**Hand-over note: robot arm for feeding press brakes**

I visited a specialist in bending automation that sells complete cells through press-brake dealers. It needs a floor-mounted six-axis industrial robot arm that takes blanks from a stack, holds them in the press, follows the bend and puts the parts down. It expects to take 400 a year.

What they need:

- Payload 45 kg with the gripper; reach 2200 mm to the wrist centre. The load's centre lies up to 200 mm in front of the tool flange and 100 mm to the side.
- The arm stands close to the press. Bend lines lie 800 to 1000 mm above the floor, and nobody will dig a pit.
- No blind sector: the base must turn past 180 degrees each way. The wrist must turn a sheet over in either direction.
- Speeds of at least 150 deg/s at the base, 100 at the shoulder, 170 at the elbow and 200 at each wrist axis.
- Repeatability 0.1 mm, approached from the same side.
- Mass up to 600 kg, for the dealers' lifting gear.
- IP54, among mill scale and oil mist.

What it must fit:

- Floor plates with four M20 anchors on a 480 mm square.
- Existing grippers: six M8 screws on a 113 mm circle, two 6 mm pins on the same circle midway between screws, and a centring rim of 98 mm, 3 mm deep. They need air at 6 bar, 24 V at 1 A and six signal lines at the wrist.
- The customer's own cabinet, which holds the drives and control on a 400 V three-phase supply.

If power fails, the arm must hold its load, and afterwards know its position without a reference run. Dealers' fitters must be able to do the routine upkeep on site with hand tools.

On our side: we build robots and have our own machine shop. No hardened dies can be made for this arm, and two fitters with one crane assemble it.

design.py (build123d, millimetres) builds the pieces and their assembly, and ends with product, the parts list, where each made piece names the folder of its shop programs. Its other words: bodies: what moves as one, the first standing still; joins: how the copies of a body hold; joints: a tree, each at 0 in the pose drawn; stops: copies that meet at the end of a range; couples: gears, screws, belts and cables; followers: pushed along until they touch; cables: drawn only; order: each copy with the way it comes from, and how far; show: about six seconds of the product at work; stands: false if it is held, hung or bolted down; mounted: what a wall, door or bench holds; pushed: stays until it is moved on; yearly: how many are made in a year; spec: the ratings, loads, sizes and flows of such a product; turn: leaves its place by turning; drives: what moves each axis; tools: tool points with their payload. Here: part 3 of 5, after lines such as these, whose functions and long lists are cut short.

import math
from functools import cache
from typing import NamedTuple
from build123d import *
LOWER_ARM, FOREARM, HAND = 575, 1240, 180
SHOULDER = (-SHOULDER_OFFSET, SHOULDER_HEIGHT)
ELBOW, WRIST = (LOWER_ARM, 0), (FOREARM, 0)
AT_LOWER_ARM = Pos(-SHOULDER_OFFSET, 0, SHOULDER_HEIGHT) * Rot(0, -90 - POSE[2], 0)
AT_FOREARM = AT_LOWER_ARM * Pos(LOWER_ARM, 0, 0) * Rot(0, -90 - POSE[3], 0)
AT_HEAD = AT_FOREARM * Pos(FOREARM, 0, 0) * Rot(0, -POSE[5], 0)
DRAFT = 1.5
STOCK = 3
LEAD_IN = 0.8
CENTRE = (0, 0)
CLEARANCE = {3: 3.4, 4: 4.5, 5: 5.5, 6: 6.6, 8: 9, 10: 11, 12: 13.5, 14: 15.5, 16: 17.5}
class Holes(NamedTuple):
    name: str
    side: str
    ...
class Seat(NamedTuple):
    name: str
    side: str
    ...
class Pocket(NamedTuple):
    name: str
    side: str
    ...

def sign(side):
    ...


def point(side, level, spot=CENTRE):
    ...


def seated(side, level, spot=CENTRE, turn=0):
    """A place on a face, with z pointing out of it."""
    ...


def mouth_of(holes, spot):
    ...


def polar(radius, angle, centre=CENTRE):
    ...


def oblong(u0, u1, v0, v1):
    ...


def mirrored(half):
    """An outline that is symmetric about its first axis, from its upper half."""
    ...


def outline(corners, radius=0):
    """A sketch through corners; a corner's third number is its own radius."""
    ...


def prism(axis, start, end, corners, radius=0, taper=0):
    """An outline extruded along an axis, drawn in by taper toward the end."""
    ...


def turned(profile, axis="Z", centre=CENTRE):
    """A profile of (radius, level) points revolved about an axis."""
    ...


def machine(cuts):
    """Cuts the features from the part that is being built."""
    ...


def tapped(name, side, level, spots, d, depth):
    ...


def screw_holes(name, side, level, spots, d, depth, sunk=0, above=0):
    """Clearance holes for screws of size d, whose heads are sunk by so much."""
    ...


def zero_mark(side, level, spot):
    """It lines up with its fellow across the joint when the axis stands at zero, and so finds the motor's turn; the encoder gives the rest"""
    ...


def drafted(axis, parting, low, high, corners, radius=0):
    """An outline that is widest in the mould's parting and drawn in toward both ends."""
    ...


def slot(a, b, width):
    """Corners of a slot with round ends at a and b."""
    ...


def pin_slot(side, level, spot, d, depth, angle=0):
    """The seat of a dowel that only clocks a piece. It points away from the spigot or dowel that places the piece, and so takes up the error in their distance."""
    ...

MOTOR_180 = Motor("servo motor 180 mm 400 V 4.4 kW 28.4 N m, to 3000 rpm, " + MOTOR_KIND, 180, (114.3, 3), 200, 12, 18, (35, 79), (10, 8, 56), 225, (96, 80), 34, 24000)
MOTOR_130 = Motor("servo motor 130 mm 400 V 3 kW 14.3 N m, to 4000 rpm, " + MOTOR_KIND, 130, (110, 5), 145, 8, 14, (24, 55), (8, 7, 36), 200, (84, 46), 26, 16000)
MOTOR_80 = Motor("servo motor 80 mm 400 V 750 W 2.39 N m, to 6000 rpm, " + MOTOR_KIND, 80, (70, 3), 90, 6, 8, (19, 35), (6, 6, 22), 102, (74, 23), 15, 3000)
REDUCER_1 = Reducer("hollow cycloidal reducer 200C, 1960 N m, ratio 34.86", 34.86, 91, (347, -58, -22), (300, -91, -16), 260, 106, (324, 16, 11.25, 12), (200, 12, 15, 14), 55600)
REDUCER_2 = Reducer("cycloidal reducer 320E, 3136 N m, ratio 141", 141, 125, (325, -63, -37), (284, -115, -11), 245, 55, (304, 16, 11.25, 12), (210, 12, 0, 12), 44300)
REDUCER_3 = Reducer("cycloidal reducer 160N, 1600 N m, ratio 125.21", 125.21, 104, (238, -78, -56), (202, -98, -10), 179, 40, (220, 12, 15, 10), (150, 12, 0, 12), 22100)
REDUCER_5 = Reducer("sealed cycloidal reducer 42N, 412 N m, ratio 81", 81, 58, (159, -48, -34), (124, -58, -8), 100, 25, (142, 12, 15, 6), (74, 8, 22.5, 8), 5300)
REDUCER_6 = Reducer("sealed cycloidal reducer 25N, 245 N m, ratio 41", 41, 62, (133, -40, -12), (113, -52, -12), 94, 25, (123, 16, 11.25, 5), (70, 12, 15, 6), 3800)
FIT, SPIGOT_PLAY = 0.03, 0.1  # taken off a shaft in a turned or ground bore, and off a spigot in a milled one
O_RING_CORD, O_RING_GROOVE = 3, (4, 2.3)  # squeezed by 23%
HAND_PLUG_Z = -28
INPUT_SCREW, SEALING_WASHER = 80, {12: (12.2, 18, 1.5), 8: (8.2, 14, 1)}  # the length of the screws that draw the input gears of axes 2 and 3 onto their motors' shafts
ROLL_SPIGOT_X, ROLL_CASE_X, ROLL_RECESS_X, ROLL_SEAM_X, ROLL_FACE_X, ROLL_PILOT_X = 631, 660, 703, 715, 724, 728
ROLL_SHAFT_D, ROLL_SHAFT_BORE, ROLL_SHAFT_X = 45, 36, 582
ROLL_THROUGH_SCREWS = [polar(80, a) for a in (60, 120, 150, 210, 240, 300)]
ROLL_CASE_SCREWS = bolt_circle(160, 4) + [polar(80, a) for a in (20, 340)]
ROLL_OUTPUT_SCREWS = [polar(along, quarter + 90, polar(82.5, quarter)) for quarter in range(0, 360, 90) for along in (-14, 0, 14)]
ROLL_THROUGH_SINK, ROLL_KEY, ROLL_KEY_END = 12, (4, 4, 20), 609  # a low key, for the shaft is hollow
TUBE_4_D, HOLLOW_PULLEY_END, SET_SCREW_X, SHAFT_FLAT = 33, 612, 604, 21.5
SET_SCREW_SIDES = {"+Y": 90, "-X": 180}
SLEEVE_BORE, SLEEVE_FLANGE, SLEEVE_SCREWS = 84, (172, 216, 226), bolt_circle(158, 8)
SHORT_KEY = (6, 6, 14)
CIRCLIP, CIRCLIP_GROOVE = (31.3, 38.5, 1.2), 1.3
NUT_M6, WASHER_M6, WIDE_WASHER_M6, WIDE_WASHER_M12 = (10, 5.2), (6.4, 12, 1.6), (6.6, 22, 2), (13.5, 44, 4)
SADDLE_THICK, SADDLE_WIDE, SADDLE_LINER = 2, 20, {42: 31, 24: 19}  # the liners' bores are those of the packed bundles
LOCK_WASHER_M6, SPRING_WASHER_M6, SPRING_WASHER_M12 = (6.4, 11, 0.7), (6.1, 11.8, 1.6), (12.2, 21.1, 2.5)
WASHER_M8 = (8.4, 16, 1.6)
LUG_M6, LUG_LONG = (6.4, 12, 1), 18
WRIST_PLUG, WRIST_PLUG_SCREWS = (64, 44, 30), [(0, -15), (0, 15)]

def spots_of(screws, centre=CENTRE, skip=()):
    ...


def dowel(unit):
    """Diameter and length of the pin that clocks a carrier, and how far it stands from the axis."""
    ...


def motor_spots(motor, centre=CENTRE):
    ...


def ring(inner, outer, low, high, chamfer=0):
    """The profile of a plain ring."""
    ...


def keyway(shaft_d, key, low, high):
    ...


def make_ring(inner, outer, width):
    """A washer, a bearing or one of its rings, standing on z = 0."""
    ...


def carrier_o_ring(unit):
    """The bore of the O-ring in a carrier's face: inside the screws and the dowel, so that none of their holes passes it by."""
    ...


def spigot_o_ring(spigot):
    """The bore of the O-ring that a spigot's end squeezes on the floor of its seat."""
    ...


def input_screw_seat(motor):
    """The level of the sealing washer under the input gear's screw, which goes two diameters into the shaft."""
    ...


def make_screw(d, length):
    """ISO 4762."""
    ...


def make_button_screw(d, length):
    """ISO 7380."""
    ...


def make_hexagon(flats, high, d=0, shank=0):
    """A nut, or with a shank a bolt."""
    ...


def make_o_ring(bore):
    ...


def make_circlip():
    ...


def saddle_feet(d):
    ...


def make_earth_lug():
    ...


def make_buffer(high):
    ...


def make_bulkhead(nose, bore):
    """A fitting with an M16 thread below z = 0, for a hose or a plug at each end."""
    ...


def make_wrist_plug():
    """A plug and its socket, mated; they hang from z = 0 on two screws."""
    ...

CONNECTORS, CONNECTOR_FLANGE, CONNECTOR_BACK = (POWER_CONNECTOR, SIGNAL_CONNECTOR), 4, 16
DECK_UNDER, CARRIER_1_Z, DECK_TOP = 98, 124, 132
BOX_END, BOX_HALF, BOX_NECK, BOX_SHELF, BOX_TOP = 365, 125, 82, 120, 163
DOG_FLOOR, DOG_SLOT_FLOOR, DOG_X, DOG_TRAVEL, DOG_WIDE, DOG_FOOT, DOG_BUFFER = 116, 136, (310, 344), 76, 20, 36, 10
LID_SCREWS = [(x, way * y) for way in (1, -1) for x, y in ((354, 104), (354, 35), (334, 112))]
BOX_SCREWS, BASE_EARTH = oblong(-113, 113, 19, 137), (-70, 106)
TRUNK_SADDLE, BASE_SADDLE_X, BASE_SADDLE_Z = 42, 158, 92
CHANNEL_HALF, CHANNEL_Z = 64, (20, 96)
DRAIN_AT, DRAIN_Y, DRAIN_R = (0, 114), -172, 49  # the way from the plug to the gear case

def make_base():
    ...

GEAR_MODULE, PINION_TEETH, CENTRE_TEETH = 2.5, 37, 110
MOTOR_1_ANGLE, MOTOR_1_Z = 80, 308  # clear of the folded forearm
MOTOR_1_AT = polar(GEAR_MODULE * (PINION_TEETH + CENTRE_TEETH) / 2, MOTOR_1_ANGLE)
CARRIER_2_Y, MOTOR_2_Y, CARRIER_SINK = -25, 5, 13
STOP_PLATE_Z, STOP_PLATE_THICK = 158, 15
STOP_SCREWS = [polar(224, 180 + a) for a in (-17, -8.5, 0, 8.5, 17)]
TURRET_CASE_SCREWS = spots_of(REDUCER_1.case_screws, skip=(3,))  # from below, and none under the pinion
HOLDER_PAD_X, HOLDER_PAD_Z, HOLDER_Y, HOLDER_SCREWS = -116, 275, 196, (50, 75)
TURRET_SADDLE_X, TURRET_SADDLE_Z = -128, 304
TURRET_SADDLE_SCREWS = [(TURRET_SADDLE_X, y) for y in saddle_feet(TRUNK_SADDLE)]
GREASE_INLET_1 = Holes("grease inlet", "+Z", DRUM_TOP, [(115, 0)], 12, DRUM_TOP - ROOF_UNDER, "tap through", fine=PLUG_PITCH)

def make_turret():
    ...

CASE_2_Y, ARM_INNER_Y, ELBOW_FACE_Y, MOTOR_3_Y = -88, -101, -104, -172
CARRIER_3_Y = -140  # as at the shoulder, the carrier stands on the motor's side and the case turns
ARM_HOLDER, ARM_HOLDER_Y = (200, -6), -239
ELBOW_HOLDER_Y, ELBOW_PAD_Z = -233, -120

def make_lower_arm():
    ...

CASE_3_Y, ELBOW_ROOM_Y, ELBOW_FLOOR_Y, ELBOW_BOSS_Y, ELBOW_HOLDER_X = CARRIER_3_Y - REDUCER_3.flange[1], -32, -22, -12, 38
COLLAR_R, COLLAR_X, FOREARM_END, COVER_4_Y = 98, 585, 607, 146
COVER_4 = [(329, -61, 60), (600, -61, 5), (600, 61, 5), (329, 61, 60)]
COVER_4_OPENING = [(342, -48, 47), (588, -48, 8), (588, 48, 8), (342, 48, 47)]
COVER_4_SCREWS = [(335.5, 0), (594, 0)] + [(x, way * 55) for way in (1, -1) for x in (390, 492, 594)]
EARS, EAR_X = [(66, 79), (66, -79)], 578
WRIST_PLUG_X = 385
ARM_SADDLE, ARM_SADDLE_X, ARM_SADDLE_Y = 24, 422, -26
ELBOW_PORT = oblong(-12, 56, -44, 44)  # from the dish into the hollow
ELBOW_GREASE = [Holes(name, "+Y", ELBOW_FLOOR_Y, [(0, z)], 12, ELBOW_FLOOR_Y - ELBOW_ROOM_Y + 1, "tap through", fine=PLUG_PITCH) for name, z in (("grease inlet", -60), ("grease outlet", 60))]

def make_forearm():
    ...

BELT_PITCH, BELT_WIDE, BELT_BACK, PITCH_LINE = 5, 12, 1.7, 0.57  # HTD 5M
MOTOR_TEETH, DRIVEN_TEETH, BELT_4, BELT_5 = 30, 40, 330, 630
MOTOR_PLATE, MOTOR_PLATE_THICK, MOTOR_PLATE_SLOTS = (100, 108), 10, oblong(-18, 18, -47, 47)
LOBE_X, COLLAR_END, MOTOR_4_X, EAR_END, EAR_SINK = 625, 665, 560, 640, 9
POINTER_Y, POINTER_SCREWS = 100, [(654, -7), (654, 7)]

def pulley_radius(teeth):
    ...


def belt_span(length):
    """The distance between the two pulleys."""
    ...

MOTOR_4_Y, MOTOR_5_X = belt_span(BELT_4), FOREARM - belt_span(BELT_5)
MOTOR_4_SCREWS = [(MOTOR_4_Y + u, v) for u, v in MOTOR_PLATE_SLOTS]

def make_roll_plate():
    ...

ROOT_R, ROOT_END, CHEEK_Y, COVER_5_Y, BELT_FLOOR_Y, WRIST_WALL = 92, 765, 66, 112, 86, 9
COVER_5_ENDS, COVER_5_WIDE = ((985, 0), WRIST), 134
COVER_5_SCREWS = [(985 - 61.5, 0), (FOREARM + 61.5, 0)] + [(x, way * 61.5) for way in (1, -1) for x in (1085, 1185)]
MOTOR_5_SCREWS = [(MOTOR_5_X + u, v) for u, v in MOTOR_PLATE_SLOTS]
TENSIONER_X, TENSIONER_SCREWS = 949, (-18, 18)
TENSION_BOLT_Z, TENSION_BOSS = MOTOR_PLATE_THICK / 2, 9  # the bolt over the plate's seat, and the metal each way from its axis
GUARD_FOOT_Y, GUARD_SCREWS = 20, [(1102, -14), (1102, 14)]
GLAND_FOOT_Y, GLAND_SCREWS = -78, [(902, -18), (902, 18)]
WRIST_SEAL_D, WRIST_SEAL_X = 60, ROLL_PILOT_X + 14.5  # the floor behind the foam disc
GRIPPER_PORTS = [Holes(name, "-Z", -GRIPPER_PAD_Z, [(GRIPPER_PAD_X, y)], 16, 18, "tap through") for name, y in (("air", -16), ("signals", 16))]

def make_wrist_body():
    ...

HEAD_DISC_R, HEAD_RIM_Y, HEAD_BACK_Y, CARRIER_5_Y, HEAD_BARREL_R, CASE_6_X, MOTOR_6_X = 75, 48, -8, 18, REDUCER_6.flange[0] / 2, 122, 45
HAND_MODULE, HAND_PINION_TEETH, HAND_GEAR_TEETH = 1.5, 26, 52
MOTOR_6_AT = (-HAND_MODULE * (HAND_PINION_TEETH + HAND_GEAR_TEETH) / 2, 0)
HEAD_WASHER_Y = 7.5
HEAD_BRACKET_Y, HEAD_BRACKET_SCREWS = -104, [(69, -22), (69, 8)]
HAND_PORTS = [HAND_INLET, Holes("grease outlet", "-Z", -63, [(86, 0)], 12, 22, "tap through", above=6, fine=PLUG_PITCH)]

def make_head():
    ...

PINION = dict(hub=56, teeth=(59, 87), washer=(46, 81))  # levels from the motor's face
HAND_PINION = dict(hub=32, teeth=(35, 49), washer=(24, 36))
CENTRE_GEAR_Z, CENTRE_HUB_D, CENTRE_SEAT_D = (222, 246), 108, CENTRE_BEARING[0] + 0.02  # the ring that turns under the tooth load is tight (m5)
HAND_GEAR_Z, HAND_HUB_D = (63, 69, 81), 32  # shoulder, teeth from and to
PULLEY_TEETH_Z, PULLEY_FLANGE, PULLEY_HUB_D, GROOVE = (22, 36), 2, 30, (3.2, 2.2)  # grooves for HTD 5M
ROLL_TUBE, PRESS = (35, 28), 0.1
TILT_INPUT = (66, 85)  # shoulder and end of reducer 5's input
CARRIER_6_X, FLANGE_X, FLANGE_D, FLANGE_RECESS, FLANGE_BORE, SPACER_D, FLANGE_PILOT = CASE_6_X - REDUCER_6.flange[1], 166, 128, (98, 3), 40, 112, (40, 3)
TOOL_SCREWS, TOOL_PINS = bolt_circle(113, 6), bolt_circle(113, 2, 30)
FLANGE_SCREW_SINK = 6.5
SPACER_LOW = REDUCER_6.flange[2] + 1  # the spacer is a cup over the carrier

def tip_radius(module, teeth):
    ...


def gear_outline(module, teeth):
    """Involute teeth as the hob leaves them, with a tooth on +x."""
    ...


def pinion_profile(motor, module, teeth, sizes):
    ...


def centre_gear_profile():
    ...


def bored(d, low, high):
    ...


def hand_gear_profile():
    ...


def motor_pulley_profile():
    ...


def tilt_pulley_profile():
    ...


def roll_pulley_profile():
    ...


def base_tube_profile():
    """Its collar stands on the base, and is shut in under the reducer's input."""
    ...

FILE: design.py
def roll_tube_profile():
    (r, bore), seat, low, shoulder, top = (d / 2 for d in ROLL_TUBE), TUBE_4_D / 2 + 0.04, ROLL_SHAFT_X - 6, ROLL_SEAM_X - 3, ROLL_PILOT_X + 4
    outside = [(r - 0.5, low), (r, low + 0.5), (r, shoulder), (seat, shoulder), (seat, top - 1.5), (seat - 0.5, top)]
    return outside, [(bore + 1, low), (bore, low + 1), (bore, top - 1), (bore + 1, top)]


def spacer_profile():
    """Levels from the carrier's face of reducer 6."""
    r, high, pilot = SPACER_D / 2, FLANGE_X - CARRIER_6_X, (FLANGE_PILOT[0] - FIT) / 2
    outside = [(r - 1, SPACER_LOW), (r, SPACER_LOW + 1), (r, high), (pilot, high), (pilot, high + FLANGE_PILOT[1] - 0.5), (pilot - 0.5, high + FLANGE_PILOT[1])]
    return outside, [(0, SPACER_LOW), (0, high + FLANGE_PILOT[1])]


def flange_profile():
    r, low, high, (recess, deep) = FLANGE_D / 2, FLANGE_X - CARRIER_6_X, HAND - CARRIER_6_X, FLANGE_RECESS
    outside = [(r - 0.8, low), (r, low + 0.8), (r, high - 0.8), (r - 0.8, high)]
    return outside, [*bored(FLANGE_BORE, low, high - deep), (recess / 2, high - deep), (recess / 2, high - 0.5), (recess / 2 + 0.5, high)]


def lathe_section(profile):
    outside, inside = profile
    return Plane.XZ * outline(outside + inside[::-1])


def cut_teeth(module, teeth, low, high):
    with BuildSketch(mode=Mode.PRIVATE) as gaps:
        Circle(tip_radius(module, teeth) + 2)
        add(gear_outline(module, teeth), mode=Mode.SUBTRACT)
    extrude(Plane.XY.offset(low) * gaps.sketch, amount=high - low, dir=(0, 0, 1), mode=Mode.SUBTRACT)


def cut_grooves(teeth, low, high):
    with BuildSketch(mode=Mode.PRIVATE) as grooves:
        with PolarLocations(pulley_radius(teeth) - GROOVE[1] + GROOVE[0], teeth):
            SlotOverall(2 * GROOVE[0], GROOVE[0])
    extrude(Plane.XY.offset(low) * grooves.sketch, amount=high - low, dir=(0, 0, 1), mode=Mode.SUBTRACT)


def make_pinion(motor, module, teeth, sizes):
    with BuildPart() as pinion:
        revolve(lathe_section(pinion_profile(motor, module, teeth, sizes)), Axis.Z)
        cut_teeth(module, teeth, *sizes["teeth"])
        add(keyway(motor.shaft[0], motor.key, 0, sizes["teeth"][1]), mode=Mode.SUBTRACT)
    return pinion.part


def make_swing_pinion():
    return make_pinion(MOTOR_180, GEAR_MODULE, PINION_TEETH, PINION)


def make_hand_pinion():
    return make_pinion(MOTOR_80, HAND_MODULE, HAND_PINION_TEETH, HAND_PINION)


CENTRE_GEAR_CUTS = [screw_holes("sleeve screws", "+Z", CENTRE_GEAR_Z[1], SLEEVE_SCREWS, 6, CENTRE_GEAR_Z[1] - SLEEVE_FLANGE[2] + 1)]


def make_centre_gear():
    with BuildPart() as gear:
        revolve(lathe_section(centre_gear_profile()), Axis.Z)
        cut_teeth(GEAR_MODULE, CENTRE_TEETH, *CENTRE_GEAR_Z)
        machine(CENTRE_GEAR_CUTS)
    return gear.part


def make_hand_gear():
    with BuildPart() as gear:
        revolve(lathe_section(hand_gear_profile()), Axis.Z)
        cut_teeth(HAND_MODULE, HAND_GEAR_TEETH, *HAND_GEAR_Z[1:])
        add(keyway(MOTOR_80.shaft[0], SHORT_KEY, HAND_GEAR_Z[0], HAND_GEAR_Z[2]), mode=Mode.SUBTRACT)
    return gear.part


def make_motor_pulley():
    with BuildPart() as pulley:
        revolve(lathe_section(motor_pulley_profile()), Axis.Z)
        cut_grooves(MOTOR_TEETH, *PULLEY_TEETH_Z)
        add(keyway(MOTOR_80.shaft[0], MOTOR_80.key, 0, PULLEY_TEETH_Z[1]), mode=Mode.SUBTRACT)
    return pulley.part


def make_tilt_pulley():
    with BuildPart() as pulley:
        revolve(lathe_section(tilt_pulley_profile()), Axis.Z)
        cut_grooves(DRIVEN_TEETH, *(CHEEK_Y - CARRIER_5_Y + z for z in PULLEY_TEETH_Z))
        add(keyway(MOTOR_80.shaft[0], SHORT_KEY, TILT_INPUT[0], TILT_INPUT[1] + 2), mode=Mode.SUBTRACT)
    return pulley.part


ROLL_PULLEY_HOLES = [Holes("set screw", side, sign(side) * 30, [(0, SET_SCREW_X)], 5, 9, "tap through") for side in SET_SCREW_SIDES]  # they only keep it on; the key drives


def make_roll_pulley():
    with BuildPart() as pulley:
        revolve(lathe_section(roll_pulley_profile()), Axis.Z)
        cut_grooves(DRIVEN_TEETH, *(MOTOR_4_X + z for z in PULLEY_TEETH_Z))
        add(keyway(ROLL_SHAFT_D, ROLL_KEY, ROLL_SHAFT_X, HOLLOW_PULLEY_END), mode=Mode.SUBTRACT)
        machine(ROLL_PULLEY_HOLES)
    return pulley.part


def make_belt(length):
    """Its back, round a motor pulley at the origin and the driven one on -x; the teeth aren't drawn"""
    span, small, large = belt_span(length), pulley_radius(MOTOR_TEETH), pulley_radius(DRIVEN_TEETH)
    lean = math.degrees(math.acos((large - small) / span))
    with BuildPart() as belt:
        with BuildSketch(Plane.XY.offset(sum(PULLEY_TEETH_Z) / 2)):
            for back, mode in ((BELT_BACK, Mode.ADD), (0, Mode.SUBTRACT)):
                with BuildLine():
                    a = ThreePointArc(*[polar(small + back, angle) for angle in (-lean, 0, lean)])
                    b = ThreePointArc(*[polar(large + back, angle, (-span, 0)) for angle in (lean, 180, -lean)])
                    Line(a @ 1, b @ 0)
                    Line(b @ 1, a @ 0)
                make_face(mode=mode)
        extrude(amount=BELT_WIDE / 2, both=True)
    return belt.part


def make_base_tube():
    with BuildPart() as tube:
        revolve(lathe_section(base_tube_profile()), Axis.Z)
    return tube.part


def make_roll_tube():
    with BuildPart() as tube:
        revolve(lathe_section(roll_tube_profile()), Axis.Z)
        add(turned(ring(CIRCLIP[0], ROLL_TUBE[0], ROLL_PILOT_X, ROLL_PILOT_X + CIRCLIP_GROOVE)), mode=Mode.SUBTRACT)
    return tube.part


FLANGE_DOWEL = (dowel(REDUCER_6)[2], 0)  # one pin clocks the carrier, the spacer and the flange

SPACER_CUTS = [
    Seat("carrier's seat", "-Z", SPACER_LOW, 0, CENTRE, REDUCER_6.carrier, 0, LEAD_IN),
    screw_holes("flange screws", "-Z", 0, spots_of(REDUCER_6.carrier_screws), 6, FLANGE_X - CARRIER_6_X + 1),
    pin_slot("-Z", 0, FLANGE_DOWEL, 6, FLANGE_X - CARRIER_6_X + 0.5),
]
SPACER_MARK = zero_mark("-Y", -SPACER_D / 2, (0, SPACER_LOW + 5))
FLANGE_CUTS = [
    screw_holes("flange screws", "+Z", HAND - CARRIER_6_X - FLANGE_RECESS[1], spots_of(REDUCER_6.carrier_screws), 6, 12, FLANGE_SCREW_SINK),
    pin_slot("+Z", HAND - CARRIER_6_X - FLANGE_RECESS[1], FLANGE_DOWEL, 6, HAND - FLANGE_RECESS[1] - FLANGE_X + 0.5),
    Holes("tool screws", "+Z", HAND - CARRIER_6_X, TOOL_SCREWS, 8, HAND - FLANGE_X + 3, "tap through"),
    Holes("tool pins", "+Z", HAND - CARRIER_6_X, TOOL_PINS, 6, 8, "ream"),
]


def make_flange_spacer():
    with BuildPart() as spacer:
        revolve(lathe_section(spacer_profile()), Axis.Z)
        machine([*SPACER_CUTS, SPACER_MARK])
    return spacer.part


def make_tool_flange():
    with BuildPart() as flange:
        revolve(lathe_section(flange_profile()), Axis.Z)
        machine(FLANGE_CUTS)
    return flange.part


# ---------------------------------------------------------------- sheet and plate
class Sheet(NamedTuple):
    """A flat blank on z = 0. Its bends cross it along y, with an inner radius of one thickness."""
    thickness: float
    corners: list
    holes: list = ()  # spots, diameter
    windows: list = ()
    bends: list = ()  # x, angle, y from, y to


K_FACTOR, BRACKET_THICK = 0.38, 3


def allowance(angle):
    return math.radians(abs(angle)) * BRACKET_THICK * (1 + K_FACTOR)


def bend_lines(legs, angles):
    """Where the bends lie on the blank, from the straight lengths before them."""
    lines, x = [], 0
    for leg, angle in zip(legs, angles):
        lines.append(x + leg + allowance(angle) / 2)
        x += leg + allowance(angle)
    return lines


def leg_places(sheet):
    """How each leg of the blank is moved by the bends before it."""
    places, t = [Location()], sheet.thickness
    for x, angle, _, _ in sheet.bends:
        hinge = Pos(x - allowance(angle) / 2, 0, 2 * t if angle > 0 else -t)
        places.append(places[-1] * hinge * Rot(0, -angle, 0) * hinge.inverse() * Pos(-allowance(angle), 0, 0))
    return places


def folded(sheet):
    with BuildSketch() as blank:
        add(outline(sheet.corners))
        for spots, d in sheet.holes:
            with Locations(*spots):
                Circle(d / 2, mode=Mode.SUBTRACT)
        for window in sheet.windows:
            add(outline(window), mode=Mode.SUBTRACT)
    ends = [-2000] + [x + way * allowance(angle) / 2 for x, angle, _, _ in sheet.bends for way in (-1, 1)] + [2000]
    with BuildPart() as part:
        for k, place in enumerate(leg_places(sheet)):
            leg = blank.sketch & outline(oblong(ends[2 * k], ends[2 * k + 1], -2000, 2000))
            add(place * prism_of(leg, sheet.thickness))
            if k < len(sheet.bends):
                (_, angle, y0, y1), x, t = sheet.bends[k], ends[2 * k + 1], sheet.thickness
                edge = (Plane.YZ.offset(x) * outline(oblong(y0, y1, 0, t))).face()
                add(place * Solid.revolve(edge, abs(angle), Axis((x, 0, 2 * t if angle > 0 else -t), (0, -angle, 0))))
    return part.part


def prism_of(sketch, thickness):
    with BuildPart() as part:
        extrude(sketch, amount=thickness, dir=(0, 0, 1))
    return part.part


GASKET, GASKET_SET = 1, 0.8  # as cut, and screwed down
COVER_5 = [(u, v, COVER_5_WIDE / 2 - 0.5) for u, v, _ in slot(*COVER_5_ENDS, COVER_5_WIDE)]
COVER_PLUG_SCREWS = [(WRIST_PLUG_X + x, z) for x, z in WRIST_PLUG_SCREWS]
FOREARM_COVER = Sheet(2, COVER_4, [(COVER_4_SCREWS + COVER_PLUG_SCREWS, CLEARANCE[4])])
FOREARM_GASKET = Sheet(GASKET, COVER_4, [(COVER_4_SCREWS, CLEARANCE[4])], [COVER_4_OPENING])
BELT_COVER = Sheet(3, COVER_5, [(COVER_5_SCREWS, CLEARANCE[5])])
BELT_GASKET = Sheet(GASKET, COVER_5, [(COVER_5_SCREWS, CLEARANCE[5])], [slot(*COVER_5_ENDS, 112)])
STOP_PLATE = Sheet(STOP_PLATE_THICK, mirrored([(-197, 88), (-230, 88), (-250, 44), (-262, 21), (-280, 14), (-297, 14)]))
STOP_PLATE_HOLES = [screw_holes("screws", "+Z", STOP_PLATE_THICK, STOP_SCREWS, 10, STOP_PLATE_THICK + 1)]
LID = Sheet(10, mirrored([(268, 60), (284, BOX_NECK - 4), (324, BOX_HALF - 3), (BOX_END, BOX_HALF - 3)]))
LID_HOLES = [screw_holes("lid screws", "+Z", LID.thickness, LID_SCREWS, 5, LID.thickness + 1)]
CONDUIT_PLATE = Sheet(5, [(*c, 6) for c in oblong(-18, HOLDER_SCREWS[1] + 11, -16, 16)], [([(x, 0) for x in (0, *HOLDER_SCREWS)], CLEARANCE[6])])
ZERO_POINTER = Sheet(3, mirrored([(POINTER_SCREWS[0][0] - 7, 13), (POINTER_SCREWS[0][0] + 8, 13), (ROLL_FACE_X, 5)]), [(POINTER_SCREWS, CLEARANCE[4])])


class Lead(NamedTuple):
    """A cable of the harness that starts at the plug plate"""
    d: float
    contact: tuple  # on the plate
    loop: tuple  # its service loop: the middle's y, the radius, and the levels at which it comes and goes
    beside: tuple  # its place in the packed bundle: toward +y and downward, where the bundle leaves the box


LOOP_X, POWER_LOOP_Y, SIGNAL_LOOP_Y, AIR_INLET = 345, -45, 56, (33, 28)
HARNESS = {
    "motor 1": Lead(12, (-20, 81), (POWER_LOOP_Y, 36, 87, 51), (-9.5, -2.5)),
    "motor 2": Lead(12, (-4, 81), (POWER_LOOP_Y, 50, 87, 51), (0.5, -9.5)),
    "motor 3": Lead(10, (-20, 66), (POWER_LOOP_Y, 36, 73, 37), (-2, 5.5)),
    "wrist motors": Lead(9, (-4, 66), (POWER_LOOP_Y, 50, 73, 37), (5.5, -0.5)),
    "encoder 1": Lead(6, (50, 82), (SIGNAL_LOOP_Y, 40, 87, 51), (9.5, -8.5)),
    "encoder 2": Lead(6, (62, 82), (SIGNAL_LOOP_Y, 31, 87, 51), (12, -3.5)),
    "encoder 3": Lead(6, (62, 72), (SIGNAL_LOOP_Y, 31, 77, 41), (12, 3)),
    "wrist signals": Lead(8, (50, 72), (SIGNAL_LOOP_Y, 40, 77, 41), (8, 8.5)),
    "air": Lead(6, AIR_INLET, (SIGNAL_LOOP_Y, 40, 24, 31), (2.5, 12.5)),
}
CONDUIT_MIDDLE = (4, 4.5)  # the five that go up the arm span 22 mm about it, and fill 60% of the conduit's bore of 23
WRIST_LEADS = {  # diameter, and place in the packed bundle that goes through axis 4
    "motor 5": (8, (3.5, -4.5)), "encoder 5": (6, (-2, 6.5)), "motor 6": (8, (4.5, 3.5)), "encoder 6": (6, (-3.5, -5.5)), "gripper": (5, (-1, 0)), "air": (6, (-6.5, -0.5))}

# Foam shuts the cables' ways into the connector box and into both ends of the forearm, with a hole of its own size for each cable
# The two blocks are squeezed by their walls, and the disc in the wrist's root by 27% against the face of reducer 4.
# The fitter slits them from the rim to the holes, to put them over the harness; the slits aren't drawn
FOAM, BASE_SEAL_X, BASE_SEAL_OVER, ELBOW_SEAL_X, ELBOW_SEAL_OVER = 20, 253, 6, 100, 8
BASE_SEAL_SPOTS = {name: (lead.loop[0] - math.copysign(lead.loop[1], lead.loop[0]), lead.loop[3]) for name, lead in HARNESS.items()}
ELBOW_SEAL_SPOTS = {"wrist motors": (13, 6), "wrist signals": (16, -9), "air": (27, -10)}
WRIST_SEAL_SPOTS = {name: (1.5 * y, 1.5 * z) for name, (_, (y, z)) in WRIST_LEADS.items()}


def cable_holes(spots):
    return [Holes(name, "+Z", FOAM, [spot], (HARNESS.get(name) or WRIST_LEADS[name])[0], FOAM + 1) for name, spot in spots.items()]


BASE_SEAL = Sheet(FOAM, [(*c, BASE_SEAL_OVER) for c in oblong(-CHANNEL_HALF - BASE_SEAL_OVER, CHANNEL_HALF + BASE_SEAL_OVER, CHANNEL_Z[0] - BASE_SEAL_OVER, CHANNEL_Z[1] + BASE_SEAL_OVER)])
ELBOW_SEAL = Sheet(FOAM, [(y + math.copysign(ELBOW_SEAL_OVER, y), z + math.copysign(ELBOW_SEAL_OVER, z), 14 + ELBOW_SEAL_OVER) for y, z in ELBOW_PORT])
WRIST_SEAL = Sheet(FOAM, [(y * (WRIST_SEAL_D + 1) / 2, z * (WRIST_SEAL_D + 1) / 2, WRIST_SEAL_D / 2) for y, z in oblong(-1, 1, -1, 1)])

# The box is screwed to the base metal to metal, on flange sealant, and stays there when the plug plate is drawn off on its service loops to change the cells
BOX_COVER_X, BOX_LOW, BOX_HIGH, BOX_WALL, BOX_SINK, PLATE_SCREWS = 418, 7, 149, 6, 25, oblong(-99, 99, 17, 139)
BOARD_AT, BOARD, BOARD_HOLES, STANDOFF = (0, 120), (170, 36, 2), oblong(-80, 80, -13, 13), (4.2, 10)
CONNECTOR_SPOTS = [(kind.at[0] + u * kind.screws[0] / 2, kind.at[1] + v * kind.screws[1] / 2) for kind in CONNECTORS for u, v in oblong(-1, 1, -1, 1)]
BOARD_SPOTS = [(BOARD_AT[0] + u, BOARD_AT[1] + v) for u, v in BOARD_HOLES]
BOARD_PLUG, EARTH_STUD = (-70, 0), (12, 28)
BOARD_CELLS, CELL_HOLDER_HOLES, CELL_HOLDER_HOLE_D = [(-50, 4), (12, 4)], [(2.75, 6), (49.23, -6)], 2.64  # for Keystone 2460 holders of AA cells
BOX_OUTLINE = [(*c, 10) for c in oblong(-BOX_HALF, BOX_HALF, BOX_LOW, BOX_HIGH)]
BOX_CORNER = [(90, BOX_WALL, 3), (90, BOX_WALL + 14, 6), (BOX_HALF - BOX_WALL, BOX_WALL + 14, 3)]
BOX_SIDE = [(y, BOX_LOW + z, r) for y, z, r in BOX_CORNER] + [(y, BOX_HIGH - z, r) for y, z, r in BOX_CORNER[::-1]]
BOX_ROOM = BOX_SIDE + [(-y, z, r) for y, z, r in BOX_SIDE[::-1]]
BOX_GASKET = Sheet(GASKET, BOX_OUTLINE, [(PLATE_SCREWS, CLEARANCE[6])], [BOX_ROOM])
PLUG_PLATE = Sheet(4, BOX_OUTLINE, [(PLATE_SCREWS + [EARTH_STUD], CLEARANCE[6]), ([AIR_INLET], 16.4)],
                   [[(kind.at[0] + u * kind.cut_out[0] / 2, kind.at[1] + v * kind.cut_out[1] / 2, 2) for u, v in oblong(-1, 1, -1, 1)] for kind in CONNECTORS])
PLUG_PLATE_HOLES = [Holes("connector screws", "+Z", PLUG_PLATE.thickness, CONNECTOR_SPOTS, 4, PLUG_PLATE.thickness + 1, "tap through"),
                    Holes("standoffs", "+Z", PLUG_PLATE.thickness, BOARD_SPOTS, STANDOFF[0], PLUG_PLATE.thickness + 1)]
BOX_CUTS = [
    Pocket("joint face", "-X", BOX_END - STOCK, BOX_END, oblong(-140, 140, -10, 165), 11),
    Pocket("plate face", "+X", BOX_COVER_X + STOCK, BOX_COVER_X, oblong(-140, 140, -10, 165), 11),
    Pocket("gate", "+X", BOX_COVER_X, BOX_END + 18, oblong(-36, 36, BOX_LOW - 20, BOX_LOW), 8.5),
    screw_holes("box screws", "+X", BOX_COVER_X, BOX_SCREWS, 6, BOX_COVER_X - BOX_END + STOCK + 1, BOX_SINK),
    tapped("plate screws", "+X", BOX_COVER_X, PLATE_SCREWS, 6, 17),
]

GUARD_BENDS = bend_lines((37, 73), (90, -90))
MOTOR_GUARD = Sheet(BRACKET_THICK, mirrored([(-9, 22), (GUARD_BENDS[0] + 8, 22), (GUARD_BENDS[0] + 20, 42), (GUARD_BENDS[1] + 73, 42)]),
                    [([(0, z) for _, z in GUARD_SCREWS], CLEARANCE[5])], bends=[(GUARD_BENDS[0], 90, -22, 22), (GUARD_BENDS[1], -90, -42, 42)])
GLAND_BENDS = bend_lines((13, 49), (40, -130))
GLANDS = [(GLAND_BENDS[1] + 20, z) for z in (-25, 25)]
GLAND_BRACKET = Sheet(BRACKET_THICK, mirrored([(-9, 27), (GLAND_BENDS[0] + 5, 27), (GLAND_BENDS[0] + 16, 17), (GLAND_BENDS[1] - 20, 17), (GLAND_BENDS[1] - 10, 38), (GLAND_BENDS[1] + 33, 38)]),
                      [([(0, z) for _, z in GLAND_SCREWS], CLEARANCE[5]), (GLANDS, 16.4), (oblong(30, 42, -7, 7), 4)], bends=[(GLAND_BENDS[0], 40, -27, 27), (GLAND_BENDS[1], -130, -38, 38)])
TIE_BENDS = bend_lines((17, 32), (90, -90))
TIE_BRACKET = Sheet(BRACKET_THICK, [(*c, 3) for c in oblong(-9, TIE_BENDS[1] + 32, -18, 42)],
                    [([(0, -z) for _, z in HEAD_BRACKET_SCREWS], CLEARANCE[5]), ([(TIE_BENDS[1] + u, v) for u in (13, 24) for v in (2, 17, 32)], 5)], bends=[(x, a, -18, 42) for x, a in zip(TIE_BENDS, (90, -90))])

MOTOR_PLATE_BLANK = Sheet(MOTOR_PLATE_THICK, [(*c, 18) for c in oblong(-MOTOR_PLATE[0] / 2, MOTOR_PLATE[0] / 2, -MOTOR_PLATE[1] / 2, MOTOR_PLATE[1] / 2)], [([CENTRE], MOTOR_80.spigot[0] - 2)])
MOTOR_PLATE_CUTS = [
    Seat("motor spigot", "+Z", MOTOR_PLATE_THICK, -0.5, CENTRE, MOTOR_80.spigot[0], MOTOR_80.spigot[0] - 2),
    *(Pocket("slot", "+Z", MOTOR_PLATE_THICK, -0.5, oblong(u - 6.5, u + 6.5, v - 3.5, v + 3.5), 3.4) for u, v in MOTOR_PLATE_SLOTS),
    Holes("motor screws", "+Z", MOTOR_PLATE_THICK, motor_spots(MOTOR_80), 6, MOTOR_PLATE_THICK + 2, "tap through"),
]
MOTOR_PLATE_HOLES = [Holes("tension bolt", "-X", -MOTOR_PLATE[0] / 2, [(0, TENSION_BOLT_Z)], 6, 17, "tap through")]
TENSIONER = (10, 52, 12)
TENSIONER_HOLES = [screw_holes("screws", "+Z", TENSIONER[2], [(0, y) for y in TENSIONER_SCREWS], 5, TENSIONER[2] + 1),
                   screw_holes("bolt", "-X", -TENSIONER[0] / 2, [(0, TENSION_BOLT_Z)], 6, TENSIONER[0] + 1)]
DOG_PLAY, DOG_NOSE_X, DOG_CORNER, DOG_BUFFER_AT = 0.2, 270, 2, (sum(DOG_X) / 2, 140)
DOG_POINT, DOG_FLANK_X = 5, (288, 294)  # the nose is pointed, so that the tongue pushes with its tip, close to the track, and the dog doesn't cock
DOG_BODY = oblong(DOG_X[0] + DOG_PLAY, DOG_X[1] - DOG_PLAY, -DOG_FOOT / 2, DOG_FOOT / 2)
DOG_SIDE = [(DOG_NOSE_X, DOG_POINT / 2, DOG_CORNER), (DOG_FLANK_X[0], DOG_WIDE / 2, DOG_CORNER), (DOG_FLANK_X[1], DOG_WIDE / 2, 11), (*DOG_BODY[3], DOG_CORNER), (*DOG_BODY[2], DOG_CORNER)]
DOG_PLAN = [(x, -y, r) for x, y, r in DOG_SIDE] + DOG_SIDE[::-1]
DOG_HOLES = [Holes("buffer studs", "+Y", DOG_FOOT / 2, [DOG_BUFFER_AT], 8, DOG_FOOT + 1, "tap through")]


def make_forearm_cover():
    return folded(FOREARM_COVER)


def make_forearm_gasket():
    return folded(FOREARM_GASKET)


def make_belt_cover():
    return folded(BELT_COVER)


def make_belt_gasket():
    return folded(BELT_GASKET)


def make_box_gasket():
    return folded(BOX_GASKET)


def foam_seal(sheet, spots):
    with BuildPart() as seal:
        add(folded(sheet))
        machine(cable_holes(spots))
    return seal.part


def make_base_seal():
    return foam_seal(BASE_SEAL, BASE_SEAL_SPOTS)


def make_elbow_seal():
    return foam_seal(ELBOW_SEAL, ELBOW_SEAL_SPOTS)


def make_wrist_seal():
    return foam_seal(WRIST_SEAL, WRIST_SEAL_SPOTS)


def make_zero_pointer():
    return folded(ZERO_POINTER)


def make_stop_plate():
    with BuildPart() as plate:
        add(folded(STOP_PLATE))
        machine(STOP_PLATE_HOLES)
    return plate.part


def make_conduit_plate():
    return folded(CONDUIT_PLATE)


def make_motor_guard():
    return folded(MOTOR_GUARD)


def make_gland_bracket():
    return folded(GLAND_BRACKET)


def make_tie_bracket():
    return folded(TIE_BRACKET)


def make_lid():
    with BuildPart() as lid:
        add(folded(LID))
        machine(LID_HOLES)
    return lid.part


def make_plug_plate():
    with BuildPart() as plate:
        add(folded(PLUG_PLATE))
        machine(PLUG_PLATE_HOLES)
    return plate.part


def make_motor_plate():
    with BuildPart() as plate:
        add(folded(MOTOR_PLATE_BLANK))
        machine(MOTOR_PLATE_CUTS + MOTOR_PLATE_HOLES)
    return plate.part


def make_tensioner():
    with BuildPart() as block:
        Box(*TENSIONER, align=(Align.CENTER, Align.CENTER, Align.MIN))
        with Locations((0, 0, TENSION_BOLT_Z)):  # the bolt's boss; it dips into the wrist's relief
            Box(TENSIONER[0], 2 * TENSION_BOSS, 2 * TENSION_BOSS)
        machine(TENSIONER_HOLES)
    return block.part


def make_stop_dog():
    """It slides in the base's greased track, so that axis 1 passes half a turn each way before a buffer stops it. The stop plate's tongue overlaps it by 27 mm;
    in a hard overrun the tongue bends, at about 85 kN, and the plate is then changed."""
    with BuildPart() as dog:
        add(prism("Z", DOG_FLOOR, DOG_SLOT_FLOOR + 1, DOG_BODY, DOG_CORNER))
        add(prism("Z", DOG_SLOT_FLOOR + 1, BOX_TOP - DOG_PLAY, DOG_PLAN))
        machine(DOG_HOLES)
    return dog.part


@cache
def connector_box_blank():
    middle = (BOX_END + BOX_COVER_X) / 2
    with BuildPart() as box:
        add(drafted("X", middle, BOX_END - STOCK, BOX_COVER_X + STOCK, oblong(-BOX_HALF - 0.7, BOX_HALF + 0.7, BOX_LOW - 0.7, BOX_HIGH + 0.7), 11))
        for end in (BOX_END - STOCK, BOX_COVER_X + STOCK):
            add(prism("X", middle, end, BOX_ROOM, taper=-DRAFT), mode=Mode.SUBTRACT)
    return box.part


def make_connector_box():
    with BuildPart() as box:
        add(connector_box_blank())
        machine(BOX_CUTS)
    return box.part


def make_battery_board():
    """Two lithium cells keep the encoders' turn counts"""
    with BuildPart() as board:
        with BuildSketch():
            Rectangle(*BOARD[:2])
            with Locations(*BOARD_HOLES):
                Circle(1.6, mode=Mode.SUBTRACT)
            with Locations(*BOARD_CELLS), Locations(*CELL_HOLDER_HOLES):
                Circle(CELL_HOLDER_HOLE_D / 2, mode=Mode.SUBTRACT)
        extrude(amount=BOARD[2])
    return board.part


# ---------------------------------------------------------------- where the pieces stand
AT_BASE = Location()


def aimed(side, level, spot, toward):
    """A place whose z points to that side and whose x points toward a direction."""
    return Location(Plane(point(side, level, spot), x_dir=toward, z_dir=point(side, sign(side))))


X, Y, Z = Vector(1, 0, 0), Vector(0, 1, 0), Vector(0, 0, 1)
AT_MOTOR = {
    1: aimed("-Z", MOTOR_1_Z, MOTOR_1_AT, X),
    2: aimed("-Y", MOTOR_2_Y, SHOULDER, -X),
    3: AT_LOWER_ARM * aimed("+Y", MOTOR_3_Y, ELBOW, X),
    4: AT_FOREARM * aimed("+X", MOTOR_4_X, (MOTOR_4_Y, 0), Y),
    5: AT_FOREARM * aimed("+Y", CHEEK_Y, (MOTOR_5_X, 0), X),
    6: AT_HEAD * aimed("+X", MOTOR_6_X, MOTOR_6_AT, -Z),
}
MOTORS = {1: MOTOR_180, 2: MOTOR_180, 3: MOTOR_130, 4: MOTOR_80, 5: MOTOR_80, 6: MOTOR_80}
AT_ROTOR = {**AT_MOTOR, 1: AT_MOTOR[1] * Rot(0, 0, 180 - MOTOR_1_ANGLE), 6: AT_MOTOR[6] * Rot(0, 0, 90)}  # a tooth points at the wheel
AT_REDUCER = {
    1: aimed("-Z", CARRIER_1_Z, CENTRE, X),
    2: aimed("+Y", CARRIER_2_Y, SHOULDER, X),
    3: AT_LOWER_ARM * aimed("-Y", CARRIER_3_Y, ELBOW, X),
    5: AT_FOREARM * aimed("-Y", CARRIER_5_Y, WRIST, X),
    6: AT_HEAD * aimed("+X", CARRIER_6_X, CENTRE, Y),
}
REDUCERS = {1: REDUCER_1, 2: REDUCER_2, 3: REDUCER_3, 5: REDUCER_5, 6: REDUCER_6}
AT_CARRIER = {**AT_REDUCER, 5: AT_HEAD * aimed("-Y", CARRIER_5_Y, CENTRE, X)}
AT_CASE = {**AT_REDUCER, 2: AT_LOWER_ARM * aimed("+Y", CARRIER_2_Y, CENTRE, X), 3: AT_FOREARM * aimed("-Y", CARRIER_3_Y, CENTRE, X)}
AT_ROLL = AT_FOREARM * aimed("+X", 0, CENTRE, Y)
AT_CENTRE_GEAR = Rot(0, 0, MOTOR_1_ANGLE + 180 / CENTRE_TEETH)
AT_TILT_INPUT = AT_REDUCER[5] * Rot(180, 0, 0)
AT_HAND_INPUT = AT_REDUCER[6] * Rot(180, 0, 180 / HAND_GEAR_TEETH)
AT_MOTOR_PLATE = {4: AT_MOTOR[4] * Rot(0, 0, 180), 5: AT_MOTOR[5]}
AT_TENSIONER = AT_FOREARM * aimed("+Y", CHEEK_Y, (TENSIONER_X, 0), X)
AT_BOLT = AT_FOREARM * aimed("-X", TENSIONER_X - TENSIONER[0] / 2, (CHEEK_Y + TENSION_BOLT_Z, 0), Z)
AT_PLUG_PLATE = aimed("+X", BOX_COVER_X + GASKET_SET, CENTRE, Y)
AT_BASE_SEAL = aimed("+X", BASE_SEAL_X, CENTRE, Y)
AT_ELBOW_SEAL = AT_FOREARM * aimed("+X", ELBOW_SEAL_X, CENTRE, Y)
AT_WRIST_SEAL = AT_ROLL * Pos(0, 0, WRIST_SEAL_X - FOAM)
AT_WRIST_PLUG = AT_FOREARM * aimed("+Y", COVER_4_Y + GASKET_SET, (WRIST_PLUG_X, 0), X)
AT_AIR_INLET = AT_PLUG_PLATE * Pos(*AIR_INLET, PLUG_PLATE.thickness)
AT_AIR_OUTLET, AT_GRIPPER_SOCKET = (AT_FOREARM * mouth_of(port, port.spots[0]) for port in GRIPPER_PORTS)
AT_DOG_BUFFERS = [seated(side, sign(side) * DOG_FOOT / 2, DOG_BUFFER_AT) for side in ("-Y", "+Y")]
AT_INPUT_SCREW = {axis: AT_ROTOR[axis] * Pos(0, 0, input_screw_seat(MOTORS[axis])) for axis in (2, 3)}
BOARD_X = AT_PLUG_PLATE.position.X + PLUG_PLATE.thickness - STANDOFF[1]
AT_BOARD = aimed("-X", BOARD_X, BOARD_AT, -Y)
AT_EARTH_OUTSIDE = AT_PLUG_PLATE * Pos(*EARTH_STUD, PLUG_PLATE.thickness)
AT_EARTH_INSIDE = AT_PLUG_PLATE * seated("-Z", 0, EARTH_STUD, 180)
AT_EARTH_LUG = AT_EARTH_INSIDE * Pos(0, 0, LOCK_WASHER_M6[2])
AT_BASE_EARTH = aimed("+X", BOX_END, BASE_EARTH, Y)
AT_BASE_LUG = AT_BASE_EARTH * Pos(0, 0, LOCK_WASHER_M6[2])
AT_BASE_SADDLE = aimed("-Z", BASE_SADDLE_Z, (BASE_SADDLE_X, 0), X)
AT_TURRET_SADDLE = aimed("+Z", TURRET_SADDLE_Z, (TURRET_SADDLE_X, 0), X)
AT_ARM_SADDLE = AT_FOREARM * aimed("+Y", ARM_SADDLE_Y, (ARM_SADDLE_X, 0), X)
AT_GLAND_BRACKET = AT_FOREARM * aimed("-Y", GLAND_FOOT_Y, (GLAND_SCREWS[0][0], 0), X)
AT_GLANDS = [AT_GLAND_BRACKET * leg_places(GLAND_BRACKET)[2] * Pos(*spot) for spot in GLANDS]
AT_TIE_BRACKET = AT_HEAD * aimed("-Y", HEAD_BRACKET_Y, (HEAD_BRACKET_SCREWS[0][0], 0), -X)


def on_far_side(level, thickness):
    """For a cover drawn in the forearm's x and z, lying on a face at that y."""
    return AT_FOREARM * aimed("-Y", level + thickness, CENTRE, X)


def in_port(frame, port):
    return frame * mouth_of(port, port.spots[0])


PORTS = [  # each socket plug: its link and its place; the plugs' taper isn't drawn
    ("base", seated("-Y", DRAIN_Y, DRAIN_AT)), ("turret", in_port(AT_BASE, GREASE_INLET_1)), *(("forearm", in_port(AT_FOREARM, port)) for port in ELBOW_GREASE),
    *(("head", in_port(AT_HEAD, port)) for port in HAND_PORTS), ("head", AT_CASE[6] * seated("+Y", REDUCER_6.flange[0] / 2 - 1, (0, HAND_PLUG_Z))),
]
SQUEEZED = O_RING_GROOVE[1] / 2
O_RINGS = {  # link, bore, place
    **{f"Carrier O-ring {axis}": (link, carrier_o_ring(REDUCERS[axis]), AT_CARRIER[axis] * Pos(0, 0, -SQUEEZED)) for axis, link in ((1, "base"), (2, "turret"), (3, "lower arm"))},
    "Case O-ring 1": ("turret", REDUCER_1.body[0], AT_CASE[1] * Pos(0, 0, REDUCER_1.flange[1] - SQUEEZED)),
    **{f"Case O-ring {axis}": (link, spigot_o_ring(REDUCERS[axis].body[0]), AT_CASE[axis] * Pos(0, 0, REDUCERS[axis].body[1] - SQUEEZED)) for axis, link in ((2, "lower arm"), (3, "forearm"), (6, "head"))},
    **{f"Motor O-ring {axis}": (link, spigot_o_ring(MOTORS[axis].spigot[0]), AT_MOTOR[axis] * Pos(0, 0, MOTORS[axis].spigot[1] + SQUEEZED)) for axis, link in ((1, "turret"), (6, "head"))},
}

# Each conduit holder: its link, its plate, and the holder on the plate's top or under it.
PLATE_T = CONDUIT_PLATE.thickness
ON_TOP, UNDER = Pos(0, 0, PLATE_T), Rot(180, 0, 0)
HOLDERS = {
    "turret": ("turret", aimed("+Z", HOLDER_PAD_Z, (HOLDER_PAD_X, -HOLDER_Y), Y), UNDER * Rot(0, 0, 150)),
    "lower arm": ("lower arm", AT_LOWER_ARM * aimed("-Y", ARM_HOLDER_Y, ARM_HOLDER, X), ON_TOP),
    "elbow": ("lower arm", AT_LOWER_ARM * aimed("-Z", ELBOW_PAD_Z, (LOWER_ARM, ELBOW_HOLDER_Y), Y), UNDER * Rot(0, 0, -90)),
    "forearm": ("forearm", AT_FOREARM * aimed("+Y", ELBOW_BOSS_Y, (ELBOW_HOLDER_X, 0), -X), ON_TOP * Rot(0, 0, 180)),
}
BALL_AT = AT_LOWER_ARM * Pos(0, -296, 0) * Rot(0, 48, 0)


class Screws(NamedTuple):
    link: str
    size: str
    places: list


def screws(link, size, frame, side, level, spots):
    return Screws(link, size, [frame * seated(side, level, spot) for spot in spots])


def motor_screws(axis, link, size):
    return screws(link, size, AT_MOTOR[axis], "-Z", -MOTORS[axis].flange, motor_spots(MOTORS[axis]))


def case_screws(axis, link, size, sunk=0):
    return screws(link, size, AT_CASE[axis], "+Z", REDUCERS[axis].flange[2] - sunk, spots_of(REDUCERS[axis].case_screws))


END_WASHERS = {  # on the shafts' ends
    "rotor 4": AT_ROTOR[4] * Pos(0, 0, PULLEY_TEETH_Z[1]), "rotor 5": AT_ROTOR[5] * Pos(0, 0, PULLEY_TEETH_Z[1]), "rotor 6": AT_ROTOR[6] * Pos(0, 0, HAND_PINION["washer"][1]),
    "input 5": AT_TILT_INPUT * Pos(0, 0, TILT_INPUT[1] + 1), "input 6": AT_HAND_INPUT * Pos(0, 0, HAND_GEAR_Z[2]),
}
SLOT_WASHERS = {4: [AT_FOREARM * seated("-X", MOTOR_4_X, spot) for spot in MOTOR_4_SCREWS], 5: [AT_FOREARM * seated("+Y", CHEEK_Y + MOTOR_PLATE_THICK, spot) for spot in MOTOR_5_SCREWS]}
# Hardened washers keep the heads from sinking into the aluminium: under 180 MPa at full preload
ROOT_WASHERS = [AT_FOREARM * seated("+X", ROOT_END, spot) for spot in ROLL_OUTPUT_SCREWS]
HEAD_WASHERS = [AT_HEAD * seated("-Y", HEAD_WASHER_Y, spot) for spot in spots_of(REDUCER_5.carrier_screws)]
PLATE_WASHERS = [AT_PLUG_PLATE * Pos(*spot, PLUG_PLATE.thickness) for spot in PLATE_SCREWS]  # they bite through the paint
SCREWS = {  # cap screws of grade 12.9 and button screws of grade 10.9, all set with threadlocker
    "carrier 1": screws("base", "Screw M14x50", AT_BASE, "-Z", DECK_UNDER, spots_of(REDUCER_1.carrier_screws)),
    "lid": screws("base", "Button screw M5x20", AT_BASE, "+Z", BOX_TOP + LID.thickness, LID_SCREWS),
    "box": screws("base", "Screw M6x40", AT_BASE, "+X", BOX_COVER_X - BOX_SINK, BOX_SCREWS),

    "plug plate": screws("base", "Screw M6x20", AT_PLUG_PLATE, "+Z", PLUG_PLATE.thickness + LOCK_WASHER_M6[2], PLATE_SCREWS),
    "base earth": screws("base", "Button screw M6x12", AT_BASE_LUG, "+Z", LUG_M6[2], [CENTRE]),
    "connectors": screws("base", "Screw M4x8", AT_PLUG_PLATE, "+Z", PLUG_PLATE.thickness + CONNECTOR_FLANGE, CONNECTOR_SPOTS),
    "board": screws("base", "Button screw M3x6", AT_BOARD, "+Z", BOARD[2], BOARD_HOLES),
    "earth": screws("base", "Screw M6x25", AT_EARTH_LUG, "+Z", LUG_M6[2], [CENTRE]),
    "base saddle": screws("base", "Button screw M6x12", AT_BASE_SADDLE, "+Z", SADDLE_THICK, [(0, y) for y in saddle_feet(TRUNK_SADDLE)]),
    "turret saddle": screws("turret", "Button screw M6x12", AT_BASE, "+Z", TURRET_SADDLE_Z + SADDLE_THICK, TURRET_SADDLE_SCREWS),
    "centre gear": screws("centre gear", "Screw M6x30", AT_CENTRE_GEAR, "+Z", CENTRE_GEAR_Z[1], SLEEVE_SCREWS),
    "case 1": screws("turret", "Screw M12x55", AT_BASE, "-Z", CARRIER_1_Z - REDUCER_1.flange[2], TURRET_CASE_SCREWS),
    "stop plate": screws("turret", "Screw M10x30", AT_BASE, "-Z", STOP_PLATE_Z - STOP_PLATE_THICK, STOP_SCREWS),
    "pinion": screws("rotor 1", "Screw M12x30", AT_ROTOR[1], "+Z", PINION["washer"][1] + WIDE_WASHER_M12[2] + SPRING_WASHER_M12[2], [CENTRE]),
    "motor 1": motor_screws(1, "turret", "Screw M12x35"),
    "case 2": case_screws(2, "lower arm", "Screw M12x45"),
    "carrier 2": screws("turret", "Screw M12x40", AT_BASE, "+Y", MOTOR_2_Y - CARRIER_SINK, spots_of(REDUCER_2.carrier_screws, SHOULDER)),
    "motor 2": motor_screws(2, "turret", "Screw M12x35"),
    "case 3": case_screws(3, "forearm", "Screw M10x45"),
    "carrier 3": screws("lower arm", "Screw M12x40", AT_LOWER_ARM, "-Y", MOTOR_3_Y + CARRIER_SINK, spots_of(REDUCER_3.carrier_screws, ELBOW)),
    **{f"rotor {axis}": screws(f"rotor {axis}", f"Screw M{d}x{INPUT_SCREW}", AT_INPUT_SCREW[axis], "+Z", SEALING_WASHER[d][2], [CENTRE]) for axis, d in ((2, 12), (3, 8))},
    "motor 3": motor_screws(3, "lower arm", "Screw M8x25"),
    "case 4": screws("forearm", "Screw M6x40", AT_FOREARM, "-X", FOREARM_END + 25, ROLL_CASE_SCREWS),
    "motor 4": motor_screws(4, "forearm", "Screw M6x16"),
    "plate 4": screws("forearm", "Screw M6x25", AT_FOREARM, "-X", MOTOR_4_X - WASHER_M6[2], MOTOR_4_SCREWS),
    "through 4": screws("forearm", "Screw M8x100", AT_FOREARM, "+X", ROLL_RECESS_X - ROLL_THROUGH_SINK, ROLL_THROUGH_SCREWS),
    "ears": screws("forearm", "Screw M8x40", AT_FOREARM, "+X", EAR_END - EAR_SINK, EARS),
    "arm saddle": screws("forearm", "Button screw M6x12", AT_ARM_SADDLE, "+Z", SADDLE_THICK, [(0, y) for y in saddle_feet(ARM_SADDLE)]),
    "cover 4": screws("forearm", "Button screw M4x8", AT_FOREARM, "+Y", COVER_4_Y + GASKET_SET + FOREARM_COVER.thickness, COVER_4_SCREWS),
    "wrist plug": screws("forearm", "Button screw M4x8", AT_WRIST_PLUG, "+Z", FOREARM_COVER.thickness, WRIST_PLUG_SCREWS),
    "pointer": screws("forearm", "Button screw M4x8", AT_FOREARM, "+Y", POINTER_Y + ZERO_POINTER.thickness, POINTER_SCREWS),
    "root": screws("wrist", "Screw M6x55", AT_FOREARM, "+X", ROOT_END + WASHER_M6[2], ROLL_OUTPUT_SCREWS),
    "case 5": case_screws(5, "wrist", "Screw M6x20", 6.5),
    "motor 5": motor_screws(5, "wrist", "Screw M6x16"),
    "plate 5": screws("wrist", "Screw M6x20", AT_FOREARM, "+Y", CHEEK_Y + MOTOR_PLATE_THICK + WASHER_M6[2], MOTOR_5_SCREWS),
    "tensioner": screws("wrist", "Screw M5x20", AT_TENSIONER, "+Z", TENSIONER[2], [(0, y) for y in TENSIONER_SCREWS]),
    "cover 5": screws("wrist", "Button screw M5x20", AT_FOREARM, "+Y", COVER_5_Y + GASKET_SET + BELT_COVER.thickness, COVER_5_SCREWS),
    "guard": screws("wrist", "Screw M5x10", AT_FOREARM, "-Y", GUARD_FOOT_Y - BRACKET_THICK, GUARD_SCREWS),
    "gland bracket": screws("wrist", "Screw M5x10", AT_FOREARM, "-Y", GLAND_FOOT_Y - BRACKET_THICK, GLAND_SCREWS),
    "carrier 5": screws("head", "Screw M8x25", AT_HEAD, "-Y", HEAD_WASHER_Y - WASHER_M8[2], spots_of(REDUCER_5.carrier_screws)),
    "case 6": case_screws(6, "head", "Screw M5x35", 5.5),
    "motor 6": motor_screws(6, "head", "Screw M6x20"),
    "tie bracket": screws("head", "Screw M5x10", AT_HEAD, "-Y", HEAD_BRACKET_Y - BRACKET_THICK, HEAD_BRACKET_SCREWS),
    "flange": screws("flange", "Screw M6x25", AT_REDUCER[6], "+Z", HAND - CARRIER_6_X - FLANGE_RECESS[1] - FLANGE_SCREW_SINK, spots_of(REDUCER_6.carrier_screws)),
    **{link: screws(link, "Button screw M6x12", place, "+Z", WIDE_WASHER_M6[2] + SPRING_WASHER_M6[2], [CENTRE]) for link, place in END_WASHERS.items()},
    **{f"{name} plate": screws(link, "Button screw M6x12", plate, "+Z", PLATE_T, [(x, 0) for x in HOLDER_SCREWS]) for name, (link, plate, _) in HOLDERS.items()},
    **{f"{name} holder": screws(link, "Button screw M6x12", plate * holder, "-Z", -PLATE_T, [CENTRE]) for name, (link, plate, holder) in HOLDERS.items()},
}


def screwed(size):
    """Every copy of one size of screw, in its place."""
    d, length = map(int, size.rpartition(" M")[2].split("x"))
    screw = (make_button_screw if size.startswith("Button") else make_screw)(d, length)
    return [place * screw for group in SCREWS.values() if group.size == size for place in group.places]


def axes_of(motor):
    return [axis for axis in MOTORS if MOTORS[axis] is motor]


def dowel_place(axis):
    _, length, radius = dowel(REDUCERS[axis])
    return AT_CARRIER[axis] * Pos(radius, 0, -length / 2)


def o_ring(name):
    _, bore, place = O_RINGS[name]
    return place * make_o_ring(bore)


if __name__ == "__main__":
    motor_plate, motor_pulley, conduit_plate, earth_lug = make_motor_plate(), make_motor_pulley(), make_conduit_plate(), make_earth_lug()
    gland_nut, nut, standoff = make_hexagon(20, 4, 16), make_hexagon(*NUT_M6, 6), make_ring(3, *STANDOFF)
    assembly = Compound(children=[
        AT_BASE * make_base(),  # Base-1
        AT_BASE * make_turret(),  # Turret-1
        AT_LOWER_ARM * make_lower_arm(),  # Lower arm-1
        AT_FOREARM * make_forearm(),  # Forearm-1
        AT_FOREARM * make_roll_plate(),  # Reducer plate-1
        AT_FOREARM * make_wrist_body(),  # Wrist body-1
        AT_HEAD * make_head(),  # Wrist head-1
        AT_REDUCER[6] * make_flange_spacer(),  # Flange spacer-1
        AT_REDUCER[6] * make_tool_flange(),  # Tool flange-1
        AT_BASE * make_base_tube(),  # Base cable tube-1
        AT_ROLL * make_roll_tube(),  # Roll cable tube-1
        AT_BASE * make_stop_dog(),  # Stop dog-1
        *[place * make_buffer(DOG_BUFFER) for place in AT_DOG_BUFFERS],  # Dog buffer
        Pos(0, 0, STOP_PLATE_Z - STOP_PLATE_THICK) * make_stop_plate(),  # Stop plate-1
        Pos(0, 0, BOX_TOP) * make_lid(),  # Lid-1
        AT_BASE * make_connector_box(),  # Connector box-1
        aimed("+X", BOX_COVER_X, CENTRE, Y) * make_box_gasket(),  # Box gasket-1
        AT_BASE_SEAL * make_base_seal(),  # Base seal-1
        AT_ELBOW_SEAL * make_elbow_seal(),  # Elbow seal-1
        AT_WRIST_SEAL * make_wrist_seal(),  # Wrist seal-1
        AT_WRIST_PLUG * make_wrist_plug(),  # Wrist plug-1
        *[place * make_bulkhead(14, 6) for place in (AT_AIR_INLET, AT_AIR_OUTLET)],  # Air bulkhead
        AT_GRIPPER_SOCKET * make_bulkhead(15, 5),  # Gripper socket-1
        on_far_side(POINTER_Y, ZERO_POINTER.thickness) * make_zero_pointer(),  # Zero pointer-1
        AT_ROLL * Pos(0, 0, ROLL_PILOT_X) * make_circlip(),  # Circlip-1
        AT_PLUG_PLATE * make_plug_plate(),  # Plug plate-1
        AT_BOARD * make_battery_board(),  # Battery board-1
        *[AT_PLUG_PLATE * seated("-Z", PLUG_PLATE.thickness, spot) * standoff for spot in BOARD_SPOTS],  # Standoff
